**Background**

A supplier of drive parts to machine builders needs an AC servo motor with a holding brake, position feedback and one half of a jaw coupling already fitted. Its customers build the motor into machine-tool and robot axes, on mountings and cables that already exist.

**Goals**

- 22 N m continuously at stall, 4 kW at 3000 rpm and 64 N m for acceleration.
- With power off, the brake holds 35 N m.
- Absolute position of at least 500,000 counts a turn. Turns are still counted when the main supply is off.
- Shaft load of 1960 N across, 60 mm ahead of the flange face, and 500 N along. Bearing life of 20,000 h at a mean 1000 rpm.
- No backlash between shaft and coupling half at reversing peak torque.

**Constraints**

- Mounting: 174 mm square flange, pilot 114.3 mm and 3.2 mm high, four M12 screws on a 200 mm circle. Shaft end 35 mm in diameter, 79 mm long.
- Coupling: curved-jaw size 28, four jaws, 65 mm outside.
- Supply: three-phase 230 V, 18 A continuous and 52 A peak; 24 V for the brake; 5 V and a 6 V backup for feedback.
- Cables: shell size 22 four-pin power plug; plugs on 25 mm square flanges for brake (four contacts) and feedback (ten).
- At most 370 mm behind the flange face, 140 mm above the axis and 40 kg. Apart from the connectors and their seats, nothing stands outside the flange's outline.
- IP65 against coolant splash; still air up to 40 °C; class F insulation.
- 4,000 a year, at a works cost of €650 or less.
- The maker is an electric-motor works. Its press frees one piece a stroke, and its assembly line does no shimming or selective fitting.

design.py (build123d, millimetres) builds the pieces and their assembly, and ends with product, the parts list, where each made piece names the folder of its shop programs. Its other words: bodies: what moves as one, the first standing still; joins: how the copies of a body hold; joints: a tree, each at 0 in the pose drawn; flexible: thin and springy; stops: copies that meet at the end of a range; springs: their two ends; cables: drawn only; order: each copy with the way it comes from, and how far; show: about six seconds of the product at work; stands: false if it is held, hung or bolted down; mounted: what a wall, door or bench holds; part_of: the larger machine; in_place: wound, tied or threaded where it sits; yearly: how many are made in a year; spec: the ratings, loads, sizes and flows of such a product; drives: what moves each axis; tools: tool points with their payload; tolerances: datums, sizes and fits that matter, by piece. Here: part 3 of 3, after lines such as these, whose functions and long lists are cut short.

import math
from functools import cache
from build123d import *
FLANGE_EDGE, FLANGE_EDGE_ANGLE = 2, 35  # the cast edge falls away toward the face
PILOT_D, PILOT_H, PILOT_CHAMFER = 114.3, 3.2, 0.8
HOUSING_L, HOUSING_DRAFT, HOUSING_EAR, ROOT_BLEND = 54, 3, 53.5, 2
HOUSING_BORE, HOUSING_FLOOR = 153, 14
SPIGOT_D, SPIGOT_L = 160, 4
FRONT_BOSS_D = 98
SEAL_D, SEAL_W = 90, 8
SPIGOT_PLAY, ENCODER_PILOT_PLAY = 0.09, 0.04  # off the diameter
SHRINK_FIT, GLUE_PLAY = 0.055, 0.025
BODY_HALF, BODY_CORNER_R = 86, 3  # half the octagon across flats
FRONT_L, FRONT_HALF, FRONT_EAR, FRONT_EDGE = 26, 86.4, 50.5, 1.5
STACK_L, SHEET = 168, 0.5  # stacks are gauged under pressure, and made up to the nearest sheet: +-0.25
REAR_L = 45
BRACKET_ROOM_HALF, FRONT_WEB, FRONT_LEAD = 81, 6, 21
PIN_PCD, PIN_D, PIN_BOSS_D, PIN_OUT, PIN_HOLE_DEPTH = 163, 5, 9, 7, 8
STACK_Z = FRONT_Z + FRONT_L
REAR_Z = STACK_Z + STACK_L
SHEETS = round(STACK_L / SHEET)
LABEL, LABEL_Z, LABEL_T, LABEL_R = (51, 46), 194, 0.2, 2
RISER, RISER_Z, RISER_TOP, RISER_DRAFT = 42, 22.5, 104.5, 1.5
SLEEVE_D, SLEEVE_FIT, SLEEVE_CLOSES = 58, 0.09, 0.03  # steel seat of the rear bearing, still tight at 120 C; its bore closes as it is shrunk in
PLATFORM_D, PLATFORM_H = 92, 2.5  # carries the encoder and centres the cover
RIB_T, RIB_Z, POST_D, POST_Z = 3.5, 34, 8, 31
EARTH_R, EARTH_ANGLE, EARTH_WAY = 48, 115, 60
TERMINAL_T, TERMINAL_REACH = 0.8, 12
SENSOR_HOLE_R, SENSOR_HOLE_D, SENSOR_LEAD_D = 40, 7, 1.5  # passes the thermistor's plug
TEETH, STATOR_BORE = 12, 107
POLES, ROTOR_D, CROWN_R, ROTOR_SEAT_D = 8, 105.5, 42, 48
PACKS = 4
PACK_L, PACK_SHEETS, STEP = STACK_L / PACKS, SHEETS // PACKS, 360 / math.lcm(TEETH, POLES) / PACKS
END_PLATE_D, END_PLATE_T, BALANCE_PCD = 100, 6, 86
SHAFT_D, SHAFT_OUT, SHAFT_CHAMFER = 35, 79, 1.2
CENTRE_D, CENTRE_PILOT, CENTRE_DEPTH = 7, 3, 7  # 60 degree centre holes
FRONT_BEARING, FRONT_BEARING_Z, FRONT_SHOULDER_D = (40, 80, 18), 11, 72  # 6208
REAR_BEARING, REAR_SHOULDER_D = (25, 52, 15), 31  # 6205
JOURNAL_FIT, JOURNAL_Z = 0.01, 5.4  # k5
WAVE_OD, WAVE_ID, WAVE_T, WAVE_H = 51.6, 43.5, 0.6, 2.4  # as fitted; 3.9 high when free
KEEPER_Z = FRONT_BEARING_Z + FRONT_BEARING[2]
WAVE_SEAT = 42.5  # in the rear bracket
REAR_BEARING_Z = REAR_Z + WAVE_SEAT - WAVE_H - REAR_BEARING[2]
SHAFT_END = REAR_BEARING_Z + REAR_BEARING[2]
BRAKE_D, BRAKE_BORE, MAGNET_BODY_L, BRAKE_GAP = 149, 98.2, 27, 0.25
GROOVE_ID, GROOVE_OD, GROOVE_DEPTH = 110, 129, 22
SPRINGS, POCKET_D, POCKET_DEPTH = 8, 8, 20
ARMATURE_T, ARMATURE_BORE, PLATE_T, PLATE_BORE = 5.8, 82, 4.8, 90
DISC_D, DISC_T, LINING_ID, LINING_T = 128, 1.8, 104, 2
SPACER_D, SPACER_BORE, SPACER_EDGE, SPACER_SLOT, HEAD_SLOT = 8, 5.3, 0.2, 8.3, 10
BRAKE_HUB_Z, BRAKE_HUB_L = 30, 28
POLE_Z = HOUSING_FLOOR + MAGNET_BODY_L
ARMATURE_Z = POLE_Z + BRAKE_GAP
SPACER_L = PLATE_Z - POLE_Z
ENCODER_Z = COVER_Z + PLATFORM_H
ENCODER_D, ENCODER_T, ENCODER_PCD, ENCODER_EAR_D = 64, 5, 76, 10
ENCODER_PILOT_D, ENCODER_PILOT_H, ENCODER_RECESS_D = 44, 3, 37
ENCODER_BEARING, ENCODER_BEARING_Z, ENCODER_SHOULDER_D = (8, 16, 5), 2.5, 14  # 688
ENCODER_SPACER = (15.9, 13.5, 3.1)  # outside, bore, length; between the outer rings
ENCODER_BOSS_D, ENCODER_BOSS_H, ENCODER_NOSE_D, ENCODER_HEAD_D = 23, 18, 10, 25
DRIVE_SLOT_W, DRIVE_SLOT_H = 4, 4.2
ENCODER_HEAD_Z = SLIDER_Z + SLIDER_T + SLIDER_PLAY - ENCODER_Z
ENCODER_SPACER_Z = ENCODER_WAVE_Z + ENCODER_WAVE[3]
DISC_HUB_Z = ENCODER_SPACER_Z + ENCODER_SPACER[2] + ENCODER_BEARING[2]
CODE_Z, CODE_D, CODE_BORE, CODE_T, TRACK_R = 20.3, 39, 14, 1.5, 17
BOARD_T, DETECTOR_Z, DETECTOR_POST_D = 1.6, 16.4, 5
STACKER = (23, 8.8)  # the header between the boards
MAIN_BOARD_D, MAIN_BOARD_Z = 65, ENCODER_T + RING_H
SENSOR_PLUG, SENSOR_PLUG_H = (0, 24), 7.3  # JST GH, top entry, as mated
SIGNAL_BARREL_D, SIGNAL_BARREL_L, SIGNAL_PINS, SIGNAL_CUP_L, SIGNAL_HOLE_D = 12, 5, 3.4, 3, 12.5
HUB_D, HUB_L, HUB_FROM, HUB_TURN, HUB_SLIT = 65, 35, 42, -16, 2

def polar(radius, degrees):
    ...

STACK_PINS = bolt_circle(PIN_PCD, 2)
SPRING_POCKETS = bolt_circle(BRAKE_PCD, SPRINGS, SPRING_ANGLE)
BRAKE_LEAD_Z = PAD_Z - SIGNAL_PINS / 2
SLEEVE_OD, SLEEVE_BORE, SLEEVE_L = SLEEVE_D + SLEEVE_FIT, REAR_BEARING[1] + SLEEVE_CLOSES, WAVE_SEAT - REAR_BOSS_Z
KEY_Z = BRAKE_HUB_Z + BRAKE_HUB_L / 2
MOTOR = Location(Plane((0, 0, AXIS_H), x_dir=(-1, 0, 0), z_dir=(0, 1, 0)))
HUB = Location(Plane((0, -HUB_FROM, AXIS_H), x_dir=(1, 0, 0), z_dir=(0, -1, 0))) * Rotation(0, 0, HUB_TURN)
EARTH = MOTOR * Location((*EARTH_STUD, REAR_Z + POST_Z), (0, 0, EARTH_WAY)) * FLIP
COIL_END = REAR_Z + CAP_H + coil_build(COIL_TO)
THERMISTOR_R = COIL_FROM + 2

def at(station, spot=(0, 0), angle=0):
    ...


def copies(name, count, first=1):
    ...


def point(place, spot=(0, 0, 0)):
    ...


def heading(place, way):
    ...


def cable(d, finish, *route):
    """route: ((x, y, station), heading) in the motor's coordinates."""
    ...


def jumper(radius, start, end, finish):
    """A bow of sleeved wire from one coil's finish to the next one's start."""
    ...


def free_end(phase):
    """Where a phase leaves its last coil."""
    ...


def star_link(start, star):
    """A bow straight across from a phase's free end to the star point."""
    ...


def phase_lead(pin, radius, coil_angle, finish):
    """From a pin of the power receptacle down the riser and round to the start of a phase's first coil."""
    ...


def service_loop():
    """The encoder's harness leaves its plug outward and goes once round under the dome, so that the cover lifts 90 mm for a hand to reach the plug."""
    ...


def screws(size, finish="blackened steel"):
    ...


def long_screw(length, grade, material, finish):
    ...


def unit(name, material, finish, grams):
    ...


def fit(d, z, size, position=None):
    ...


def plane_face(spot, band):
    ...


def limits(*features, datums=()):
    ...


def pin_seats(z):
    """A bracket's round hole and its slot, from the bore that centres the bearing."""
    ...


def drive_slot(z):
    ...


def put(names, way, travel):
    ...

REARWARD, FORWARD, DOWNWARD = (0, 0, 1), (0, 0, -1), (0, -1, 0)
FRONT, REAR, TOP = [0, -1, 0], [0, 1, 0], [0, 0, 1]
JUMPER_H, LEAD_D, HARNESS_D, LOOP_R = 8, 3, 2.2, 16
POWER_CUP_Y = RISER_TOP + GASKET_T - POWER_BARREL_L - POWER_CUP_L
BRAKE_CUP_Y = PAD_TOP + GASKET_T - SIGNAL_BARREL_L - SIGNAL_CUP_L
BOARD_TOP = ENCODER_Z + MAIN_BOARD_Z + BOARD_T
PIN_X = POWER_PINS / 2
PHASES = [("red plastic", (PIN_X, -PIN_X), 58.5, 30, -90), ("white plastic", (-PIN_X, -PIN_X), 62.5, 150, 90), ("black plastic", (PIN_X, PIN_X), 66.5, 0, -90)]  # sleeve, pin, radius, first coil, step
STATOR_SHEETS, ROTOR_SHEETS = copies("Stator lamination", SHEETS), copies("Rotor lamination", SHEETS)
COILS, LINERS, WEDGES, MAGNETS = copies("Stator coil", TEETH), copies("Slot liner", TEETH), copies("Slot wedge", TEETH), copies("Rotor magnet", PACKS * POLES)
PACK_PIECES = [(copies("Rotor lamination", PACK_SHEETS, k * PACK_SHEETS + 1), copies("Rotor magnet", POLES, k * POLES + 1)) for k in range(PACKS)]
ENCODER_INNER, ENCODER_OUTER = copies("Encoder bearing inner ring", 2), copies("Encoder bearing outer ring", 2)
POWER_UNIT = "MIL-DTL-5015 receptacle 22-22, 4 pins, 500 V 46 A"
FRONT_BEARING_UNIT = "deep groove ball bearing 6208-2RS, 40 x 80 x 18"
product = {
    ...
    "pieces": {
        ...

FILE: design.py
        "Slot liner": unit("creased aramid slot liner 0.25 mm, class F", "aramid paper", "#efe6c8 plastic", 2.7),
        "Stack pin": unit("ground dowel rod 5 h8 x 182", "steel C45", "bright steel", 28),
        "Thermistor": unit("NTC winding thermistor 10 k, 200 C, with leads and JST GH plug, sleeved for 2.5 kV", "epoxy", "#202838 plastic", 0.5),
        "Rotor magnet": unit("sintered La-Co ferrite magnet, Br 0.46 T, 41.7 x 22.3 x 14, ground +0/-0.1", "ferrite", "dark grey", 65),
        "Brake coil": unit("enamelled copper wire 0.53 mm, 560 turns, taped and potted in epoxy, brake coil 24 V 1.5 A, holds 35 N m", "copper", "copper", 445),
        "Brake lining": unit("friction lining 128 x 104 x 2, static friction 0.4 or more, ground to +-0.02 over its adhesive film", "phenolic friction material", "#4a4238 plastic", 19),
        "Front bearing inner ring": unit(FRONT_BEARING_UNIT, "bearing steel 100Cr6", "bright steel", 120),
        "Front bearing outer ring": unit(FRONT_BEARING_UNIT, "bearing steel 100Cr6", "bright steel", 250),
        "Rear bearing inner ring": {"bought": "BEARING 6205"},
        "Rear bearing outer ring": {"bought": "BEARING 6205"},
        "Encoder bearing inner ring": {"bought": "BEARING 688"},
        "Encoder bearing outer ring": {"bought": "BEARING 688"},
        "Circlip": {**unit("shaft circlip DIN 471 40 x 1.75, groove 37.5 x 1.85", "spring steel", "blackened spring steel", 6), "flexible": True},
        "Wave washer": unit("wave spring washer for bearing 6205, 51.6 x 43.5 x 0.6, free height 3.9, 100 N", "spring steel", "bright steel", 2.8),
        "Encoder wave washer": unit("wave spring washer for a 16 mm bearing, 15.6 x 12.8 x 0.2, free height 1.6, 20 N", "spring steel", "bright steel", 0.1),
        "Key": unit("parallel key DIN6885 A 8 x 7 x 25, steel C45", "steel C45", "bright steel", 10),
        "Shaft seal": unit("rotary shaft seal 35 x 90 x 8, type AS, nbr", "rubber NBR", "black rubber", 55),  # a size made to order; its steel case and garter spring are not drawn
        "Housing O-ring": {"bought": "ORING 160x1.5", "material": "rubber NBR"},
        "Cover O-ring": {"bought": "ORING 92x1.5", "material": "rubber NBR"},
        "Code disc": unit("glass code disc 39 x 14 x 1.5 for iC-PN3924, chrome nonius tracks of 1024, 1023 and 992 lines", "glass", "clear", 4),
        "Turn magnet": unit("samarium cobalt magnet 7.95 x 2.5, magnetised across", "samarium cobalt", "dark grey", 1),
        "Emitter": unit("infrared encoder LED iC-TL85, TO-46 with collimating lens, 850 nm, 50 mA", "nickel-plated steel", "nickel", 0.3),
        "Power receptacle": unit(POWER_UNIT, "aluminium", "#26282a paint", 42),
        "Power contact": unit(POWER_UNIT, "brass", "silver", 3),
        "Brake receptacle": unit("square flange receptacle, 4 pins, 200 V 5 A, IP67", "zinc", "#4a5052 paint", 9),
        "Encoder receptacle": unit("square flange receptacle, 10 pins, 200 V 3 A, IP67", "zinc", "#4a5052 paint", 9),
        "Power gasket": unit("flange gasket for shell 22, nitrile, 0.8 thick", "rubber NBR", "black rubber", 0.5),
        "Signal gasket": unit("flange gasket 25 x 25, nitrile, 0.8 thick", "rubber NBR", "black rubber", 0.3),
        "Cable bush": unit("slit sealing cable bush for a 7 mm hole and a 1.5 mm lead, silicone", "silicone", "black rubber", 0.4),

        "Earth terminal": unit("crimp ring terminal M4, bare, 1.5-2.5 mm2", "copper, tinned", "tin", 0.7),
        "Tie bolt": long_screw(200, "class 12.9", "alloy steel 42CrMo4", "blackened steel"),
        "Face screw": screws("ISO4762 M6x60"),
        "Rotor rod with thread lock": long_screw(180, "A2-70", "stainless steel 304", "stainless steel"),
        "Balancing screw with thread lock": screws("ISO4026 M6x5", "stainless steel"),
        "Keeper screw with thread lock": screws("ISO4762 M4x12"),
        "Brake plate screw with thread lock": screws("ISO7380 M5x25"),
        "Brake mounting screw": screws("ISO4762 M5x35"),
        "Encoder screw": screws("ISO4762 M4x12"),
        "Cover screw with thread lock": screws("ISO4762 M4x16"),
        "Cover washer": screws("ISO7089 M4"),
        "Earth lock washer": unit("toothed lock washer DIN 6797 A 4.3", "spring steel", "zinc steel", 0.1),
        "Earth screw": screws("ISO4762 M4x8", "zinc steel"),
        "Clamp screw with thread lock": screws("ISO4762 M8x20"),
        "Detector screw": screws("ISO7045 M2x6", "zinc steel"),
        "Board screw": screws("ISO7045 M3x30", "zinc steel"),
        "Receptacle screw": screws("ISO7045 M3x8"),
        "Tapping screw": screws("TAPPING 2.9x9.5"),
    },
    "bodies": {
        "frame": ["Brake housing-1"],
        "rotor": ["Shaft-1", *ROTOR_SHEETS, *MAGNETS, *copies("Rotor end plate", 2), *copies("Rotor rod with thread lock", POLES), "Front bearing inner ring-1", "Rear bearing inner ring-1", "Circlip-1",
                  *copies("Balancing screw with thread lock", 2), "Key-1", "Brake hub-1", "Coupling hub-1", "Clamp screw with thread lock-1",
                  "Brake disc-1", *copies("Brake lining", 2),  # the disc also floats on its spline, clear of both plates when released
                  "Cross slider-1", "Encoder shaft-1", *ENCODER_INNER, "Disc hub-1", "Code disc-1", "Turn magnet-1"],  # the slider also shifts in its slots, by the shafts' offset
        "armature": ["Armature-1"],
    },
    "joins": [
        # Laser seams along the stack's back, dressed flush under the paint, join every sheet to earth; the impregnating resin seals between the sheets
        *[[a, b, "weld"] for a, b in zip(STATOR_SHEETS, STATOR_SHEETS[1:])],
        # The end sheets are ground bare and bear on the brackets' bare faces, which carries the earth from the rear bracket to the flange; anaerobic sealant fills only their roughness
        ["Front bracket-1", STATOR_SHEETS[0], "glue"], ["Rear bracket-1", STATOR_SHEETS[-1], "glue"],
        ["Bearing sleeve-1", "Rear bracket-1", "press"],
        ["Coil former-1", STATOR_SHEETS[0], "glue"], ["Coil former-2", STATOR_SHEETS[-1], "glue"],  # impregnating resin, as for coils, liners and wedges
        *[[name, "Coil former-2", "glue"] for name in COILS + LINERS], *[[wedge, liner, "glue"] for wedge, liner in zip(WEDGES, LINERS)],
        ["Thermistor-1", COILS[TEETH // 4], "glue"],
        *[[pin, STATOR_SHEETS[SHEETS // 2], "glue"] for pin in copies("Stack pin", 2)],
        ["Rating label-1", STATOR_SHEETS[int((LABEL_Z - STACK_Z) / SHEET)], "glue"], ["Caution label-1", "Brake housing-1", "glue"],
        *[[name, sheets[PACK_SHEETS // 2], "glue"] for sheets, magnets in PACK_PIECES for name in magnets],
        *[[a, b, "glue"] for sheets, magnets in PACK_PIECES for a, b in zip(sheets, sheets[1:])],  # bonding varnish
        *[[name, "Shaft-1", "glue"] for name in (*copies("Rotor end plate", 2), *ROTOR_SHEETS[::PACK_SHEETS])],
        *[[name, "Shaft-1", "press"] for name in ("Brake hub-1", "Front bearing inner ring-1", "Rear bearing inner ring-1")],
        ["Shaft seal-1", "Brake housing-1", "press"],
        ["Brake coil-1", "Magnet body-1", "glue"], ["Brake lining-1", "Brake disc-1", "glue"], ["Brake lining-2", "Brake disc-1", "glue"],
        *[[name, "Encoder shaft-1", "glue"] for name in (*ENCODER_INNER, "Disc hub-1")],  # retaining compound; it sets while the wave washer preloads the pair
        *[[name, "Encoder housing-1", "glue"] for name in ENCODER_OUTER],
        ["Cable bush-1", "Rear bracket-1", "press"],
        ["Code disc-1", "Disc hub-1", "glue"], ["Turn magnet-1", "Disc hub-1", "glue"], ["Emitter-1", "Main board-1", "solder"],
        *[[name, "Power receptacle-1", "press"] for name in copies("Power contact", 4)],  # in the insert, as bought
        ["Coupling hub-1", "Shaft-1", "clamp"],
    ],
    "joints": [
        {"name": "shaft", "type": "hinge", "on": "frame", "moves": "rotor", "at": point(at(0)), "axis": FRONT},
        {"name": "brake", "type": "slide", "on": "frame", "moves": "armature", "at": point(at(ARMATURE_Z)), "axis": FRONT, "range": [0, BRAKE_GAP]},  # the brake coil pulls, the springs return
    ],
    "stops": [{"joint": "brake", "at": BRAKE_GAP, "between": ["Armature-1", "Magnet body-1"]}, {"joint": "brake", "at": 0, "between": ["Armature-1", "Brake lining-1"]}],
    "springs": [{"copy": name, "from": ["frame", point(at(POLE_Z - POCKET_DEPTH, p))], "to": ["armature", point(at(ARMATURE_Z, p))]} for name, p in zip(copies("Brake spring", SPRINGS), SPRING_POCKETS)],
    "drives": [{"joint": "shaft", "by": ["Stator coil-1", "Rotor magnet-1"], "rated": 22, "peak": 64, "speed": 3000 * 6, "brake": True}],  # rated is at stall; 12.7 N m last at full speed, and the peak holds to 1200 rpm
    "tools": [{"on": "Coupling hub-1", "at": point(HUB, (0, 0, HUB_L)), "payload_kg": 200}],
    # Rails, all from the cabinet, whose stop circuit opens the main contactor and cuts the brake's supply:
    #   3 x 230 V, 18 A at stall, 52 A peak, fused in the amplifier: power receptacle, three 2.5 mm2 leads, four coils a phase, star point; the fourth pin goes to the earth screw
    #   24 V DC, 1.5 A cold and 1.2 A warm: brake receptacle, two leads, brake coil; the cabinet switches it and carries its varistor
    #   5 V, 0.15 A: encoder receptacle, harness, main board, and by the stacking header the detector board, which regulates the emitter; the harness also carries the RS-485 pair
    #   6 V from the backup battery, 10 uA: harness, main board, where it keeps only the controller and the turn latches alive
    #   3.3 V on the main board: controller, line driver, turn latches, and the winding's thermistor by its pair
    # Leads are laced to the winding, and their slack for soldering is stowed under the receptacles; pair, harness and header are one strand each
    "cables": [
        *[phase_lead(pin, radius, first, finish) for finish, pin, radius, first, step in PHASES],
        *[jumper(radius, first + k * step, first + (k + 1) * step, finish) for finish, pin, radius, first, step in PHASES for k in range(3)],
        *[star_link(free_end(phase), free_end(PHASES[-1])) for phase in PHASES[:-1]],
        cable(LEAD_D, "#5aa02c plastic", ((-PIN_X, POWER_CUP_Y, REAR_Z + RISER_Z + PIN_X), DOWNWARD), ((-PIN_X, BRACKET_ROOM_HALF - 4, REAR_Z + RISER_Z + PIN_X), DOWNWARD),
              (tuple((MOTOR.inverse() * EARTH * Location((TERMINAL_REACH, 0, 2))).position), (*polar(-1, EARTH_WAY), 0))),
        *[cable(1.4, "blue plastic", ((x, BRAKE_CUP_Y, BRAKE_LEAD_Z), DOWNWARD), ((x, GROOVE_OD / 2 - 0.1, BRAKE_LEAD_Z), DOWNWARD)) for x in (-SIGNAL_PINS / 2, SIGNAL_PINS / 2)],
        cable(SENSOR_LEAD_D, "yellow plastic", ((0, THERMISTOR_R, COIL_END + 2), REARWARD), ((0, (THERMISTOR_R + SENSOR_HOLE_R) / 2, COIL_END + 11), DOWNWARD), ((0, SENSOR_HOLE_R, REAR_Z + POST_Z + 1), REARWARD),
              ((0, SENSOR_HOLE_R, BOARD_TOP + SENSOR_PLUG_H), REARWARD), ((0, (SENSOR_HOLE_R + SENSOR_PLUG[1]) / 2, BOARD_TOP + SENSOR_PLUG_H + 7), DOWNWARD), ((*SENSOR_PLUG, BOARD_TOP + SENSOR_PLUG_H), FORWARD), ((*SENSOR_PLUG, BOARD_TOP), FORWARD)),
        cable(1, "grey plastic", ((*STACKER, ENCODER_Z + DETECTOR_Z + BOARD_T), REARWARD), ((*STACKER, ENCODER_Z + MAIN_BOARD_Z), REARWARD)),
        service_loop(),
    ],
    # Tightening, in N m: tie bolts and rotor rods 5, face screws 9, brake 5, keeper, encoder and earth 2, cover 1, clamp 30
    "order": [
        {"group": "core", "steps": [
            {"put": [STATOR_SHEETS[0]]}, put(copies("Stack pin", 2), REAR, 15), *[put(name, REAR, STACK_L + PIN_OUT + 2 - k * SHEET) for k, name in enumerate(STATOR_SHEETS[1:], 1)]]},
        {"group": "stator", "steps": [
            {"put": ["@core"]}, put("Coil former-1", FRONT, 20), put("Coil former-2", REAR, 20), put(LINERS, REAR, STACK_L + 25),
            {"put": COILS, "in_place": "wound"}, put(WEDGES, REAR, STACK_L + 25), put("Thermistor-1", REAR, 10)]},
        {"group": "rear end", "steps": [
            {"put": ["Rear bracket-1"]}, put("Bearing sleeve-1", FRONT, 45), put("Earth terminal-1", FRONT, 40), put("Earth lock washer-1", FRONT, 40), put("Earth screw-1", FRONT, 45), put("Wave washer-1", FRONT, 45)]},
        *[{"group": f"pack {k}", "steps": [{"put": [sheets[0]]}, *[put(name, REAR, 2) for name in sheets[1:]], put(magnets, REAR, PACK_L + 5)]} for k, (sheets, magnets) in enumerate(PACK_PIECES, 1)],
        # The rotor is balanced to G2.5, 45 g mm at each end plate, before its magnets are magnetised and its rear bearing goes on
        {"group": "rotor", "steps": [
            {"put": ["Shaft-1"]}, put("Rotor end plate-1", REAR, 220), *[put(f"@pack {k + 1}", REAR, SHAFT_END - STACK_Z - k * PACK_L + 2) for k in range(PACKS)],
            put("Rotor end plate-2", REAR, 45), put(copies("Rotor rod with thread lock", 4), FRONT, 340), put(copies("Rotor rod with thread lock", 4, 5), REAR, 220),
            put("Key-1", [-1, 0, 0], 35), put("Brake hub-1", FRONT, 140), put("Balancing screw with thread lock-1", FRONT, 20), put("Balancing screw with thread lock-2", REAR, 20),
            put(["Rear bearing inner ring-1", "Rear bearing outer ring-1"], REAR, 20)]},
        {"group": "disc", "steps": [{"put": ["Brake disc-1"]}, put("Brake lining-1", FRONT, 10), put("Brake lining-2", REAR, 10)]},
        # The disc is centred on a splined mandrel while the plate is screwed down, and the springs keep it there; the gap is gauged and the release tried
        {"group": "brake", "steps": [
            {"put": ["Magnet body-1"]}, put("Brake coil-1", REAR, 25), put(copies("Brake spring", SPRINGS), REAR, 25), put("Armature-1", REAR, 15), put("@disc", REAR, 15),
            put(copies("Brake spacer", 4), REAR, 20), put("Brake plate-1", REAR, 15), put(copies("Brake plate screw with thread lock", 4), REAR, 30)]},
        {"group": "front end", "steps": [
            {"put": ["Brake housing-1"]}, put(["Front bearing inner ring-1", "Front bearing outer ring-1"], REAR, 50), put("Keeper plate-1", REAR, 35), put(copies("Keeper screw with thread lock", 4), REAR, 45),
            put("@brake", REAR, 50), put(copies("Brake mounting screw", 4), REAR, 60), put("Housing O-ring-1", REAR, 15),
            put("Signal gasket-1", TOP, 30), put("Brake receptacle-1", TOP, 45), put(copies("Receptacle screw", 4, 5), TOP, 45)]},
        # The shaft's rear end stands on the press's anvil, and a sleeve through the seal's bore pushes on the inner ring alone, so no force passes through balls
        {"group": "drive end", "steps": [{"put": ["@rotor"]}, put("@front end", FRONT, 150), put("Circlip-1", FRONT, 95)]},
        # The disc is centred under a camera; the detector is set on its signals under a lamp, and only then screwed tight
        {"group": "encoder", "steps": [
            {"put": ["Encoder housing-1"]}, put([ENCODER_INNER[1], ENCODER_OUTER[1]], FRONT, 25), put("Encoder spacer-1", FRONT, 20), put("Encoder wave washer-1", FRONT, 15),
            put([ENCODER_INNER[0], ENCODER_OUTER[0]], FRONT, 15), put("Encoder shaft-1", FRONT, 30), put("Disc hub-1", REAR, 10), put("Turn magnet-1", REAR, 10),
            put("Detector board-1", REAR, 10), put("Code disc-1", REAR, 10), put(copies("Detector screw", 2), REAR, 15), put("Dust ring-1", REAR, 25),
            put("Emitter-1", REAR, 10), put("Main board-1", REAR, 10), put(copies("Board screw", 3), REAR, 35)]},
        {"group": "cover", "steps": [{"put": ["Rear cover-1"]}, put("Signal gasket-2", REAR, 10), put("Encoder receptacle-1", REAR, 15), put(copies("Tapping screw", 4), REAR, 20)]},
        {"put": ["Front bracket-1"]}, put("@stator", REAR, 20), put("@rear end", REAR, 20), put(copies("Tie bolt", 4), REAR, 235), put("Cable bush-1", REAR, 10),
        put("@drive end", FRONT, 240), put(copies("Face screw", 4), FRONT, 150), put("Shaft seal-1", FRONT, 90),  # a jig holds flange and shaft in line against the magnets' pull
        put("Power gasket-1", TOP, 30), put(["Power receptacle-1", *copies("Power contact", 4)], TOP, 25), put(copies("Receptacle screw", 4), TOP, 45),
        put("Cross slider-1", REAR, 15), put("@encoder", REAR, 15), put(copies("Encoder screw", 4), REAR, 45), put("Cover O-ring-1", REAR, 40), put("@cover", REAR, 45),
        put(copies("Cover washer", 4), REAR, 56), put(copies("Cover screw with thread lock", 4), REAR, 76),
        put("Rating label-1", TOP, 45), put("Caution label-1", [1, 0, 1], 40),
        put("Coupling hub-1", FRONT, 45), put("Clamp screw with thread lock-1", heading(HUB, (-1, 0, 0)), 50),
    ],
    "show": [{"move": {"brake": BRAKE_GAP}, "seconds": 0.4}, {"move": {"shaft": 720}, "seconds": 2.2}, {"move": {"shaft": 450}, "seconds": 1.2}, {"move": {"shaft": 540}, "seconds": 0.6},
             {"move": {"shaft": 0}, "seconds": 1.6}, {"move": {"brake": 0}, "seconds": 0.4}],
    "tolerances": {
        "Brake housing": limits(fit(PILOT_D, -1, [-0.025, 0]), fit(FRONT_BEARING[1], KEEPER_Z - 5, "H7", 0.03), fit(SEAL_D, FLANGE_EDGE, "H8", 0.03),
                                fit(SPIGOT_D - SPIGOT_PLAY, HOUSING_L + 2, [-0.02, 0.02], 0.03), fit(FRONT_BOSS_D, HOUSING_FLOOR + 5, "h9", 0.08),
                                plane_face((0, FRONT_SHOULDER_D / 2 + 2, FRONT_BEARING_Z), 0.05), plane_face((0, SPIGOT_D / 2 + 2, HOUSING_L), 0.05), datums=([0, PILOT_D / 2 + 15, 0], [PILOT_D / 2, 0, -1])),
        "Front bracket": limits(fit(SPIGOT_D, SPIGOT_L - 1, "H7"), *pin_seats(FRONT_L - 4), plane_face((0, BODY_HALF - 2, FRONT_L), 0.05), datums=([0, BODY_HALF - 2.5, 0], [SPIGOT_D / 2, 0, SPIGOT_L - 1])),
        "Rear bracket": limits(fit(SLEEVE_D, WAVE_SEAT - 8, "H6"), fit(ENCODER_PILOT_D, REAR_L, "H7", 0.02), *pin_seats(4), plane_face((0, WAVE_ID / 2 + 2, WAVE_SEAT), 0.05),
                               plane_face((0, -ENCODER_D / 2, REAR_L + PLATFORM_H), 0.05), datums=([0, 2 - BODY_HALF, 0], [SLEEVE_D / 2, 0, WAVE_SEAT - 8])),
        "Bearing sleeve": limits(fit(SLEEVE_OD, SLEEVE_L / 2, "h5"), fit(SLEEVE_BORE, SLEEVE_L / 2, "H6", 0.01), datums=([0, SLEEVE_OD / 2 - 1.5, SLEEVE_L], [SLEEVE_OD / 2, 0, SLEEVE_L / 2])),
        "Stator lamination": limits(*[{"at": [x, y, SHEET / 2], "size": "H10", "position": 0.11} for x, y in STACK_PINS], datums=([0, BODY_HALF - 5, 0], [STATOR_BORE / 2, 0, SHEET / 2])),
        "Shaft": limits(fit(SHAFT_D, -HUB_FROM, [0, 0.01], 0.02), fit(FRONT_BEARING[0] + JOURNAL_FIT, KEEPER_Z - 5, [-0.008, 0.003]), fit(ROTOR_SEAT_D + SHRINK_FIT, KEY_Z, "h5"),
                        {"at": [*polar((ROTOR_SEAT_D - GLUE_PLAY) / 2, 45), STACK_Z + PACK_L], "size": "h6"}, fit(REAR_BEARING[0] + JOURNAL_FIT, SHAFT_END - 8, [-0.008, 0.001]),
                        plane_face((0, REAR_SHOULDER_D / 2 - 1, REAR_BEARING_Z), 0.1), plane_face((DRIVE_SLOT_W + CENTRE_D / 2, 0, SHAFT_END), 0.1), *drive_slot(SHAFT_END - 2),
                        datums=([0, ROTOR_SEAT_D / 2 - 2, KEEPER_Z], [(FRONT_BEARING[0] + JOURNAL_FIT) / 2, 0, KEEPER_Z - 5])),
        "Rotor end plate": limits(fit(ROTOR_SEAT_D, END_PLATE_T / 2, "H7")),
        "Magnet body": limits(fit(BRAKE_BORE, MAGNET_BODY_L / 3, "H9")),
        "Brake spacer": limits(plane_face((0, SPACER_D / 2 - 0.7, SPACER_L), 0.02), datums=([0, SPACER_D / 2 - 0.7, 0],)),
        "Armature": limits(plane_face((0, LINING_ID / 2, ARMATURE_T), 0.01), datums=([0, LINING_ID / 2, 0],)),
        "Brake disc": limits(plane_face((0, LINING_ID / 2, DISC_T), 0.01), datums=([0, LINING_ID / 2, 0],)),
        "Brake hub": limits({"at": [0, 0, BRAKE_HUB_L / 2], "d": ROTOR_SEAT_D, "size": "H6"}),  # the ground bore
        "Encoder housing": limits(fit(ENCODER_PILOT_D - ENCODER_PILOT_PLAY, -1, "h7"), fit(ENCODER_BEARING[1] + GLUE_PLAY, ENCODER_SPACER_Z, "H6", 0.02), plane_face((0, ENCODER_SHOULDER_D / 2 + 0.5, DISC_HUB_Z), 0.05),
                                  datums=([0, ENCODER_D / 2 - 4, 0], [(ENCODER_PILOT_D - ENCODER_PILOT_PLAY) / 2, 0, -1])),
        "Encoder shaft": limits(fit(ENCODER_BEARING[0] - GLUE_PLAY, ENCODER_SPACER_Z, "h6"), *drive_slot(ENCODER_HEAD_Z + 2), plane_face((2 * DRIVE_SLOT_W, 0, ENCODER_HEAD_Z), 0.05),
                                datums=([0, ENCODER_NOSE_D / 2 - 0.5, ENCODER_BEARING_Z], [(ENCODER_BEARING[0] - GLUE_PLAY) / 2, 0, ENCODER_SPACER_Z])),
        "Encoder spacer": limits(fit(ENCODER_SPACER[0], ENCODER_SPACER[2] / 2, "h9")),
        "Disc hub": limits(fit(ENCODER_BEARING[0], CODE_Z, "H7")),
        "Coupling hub": limits(fit(SHAFT_D, HUB_L / 2, "H7")),
    },
    "stands": False,
    "mounted": ["Brake housing-1"],
    "part_of": "machine tool or robot axis",
    "spec": {"grams": 39400, "volts": 230, "watts": 4000, "ip": 65, "rpm": 3000,
             "mates": [["Brake housing-1", "PCD 200"]],
             "loads": [{"on": "Coupling hub-1", "newtons": 1960, "way": [0, 0, -1], "at": point(HUB, (0, 0, HUB_L / 2))}, {"joint": "shaft", "newton_metres": 64}]},
}
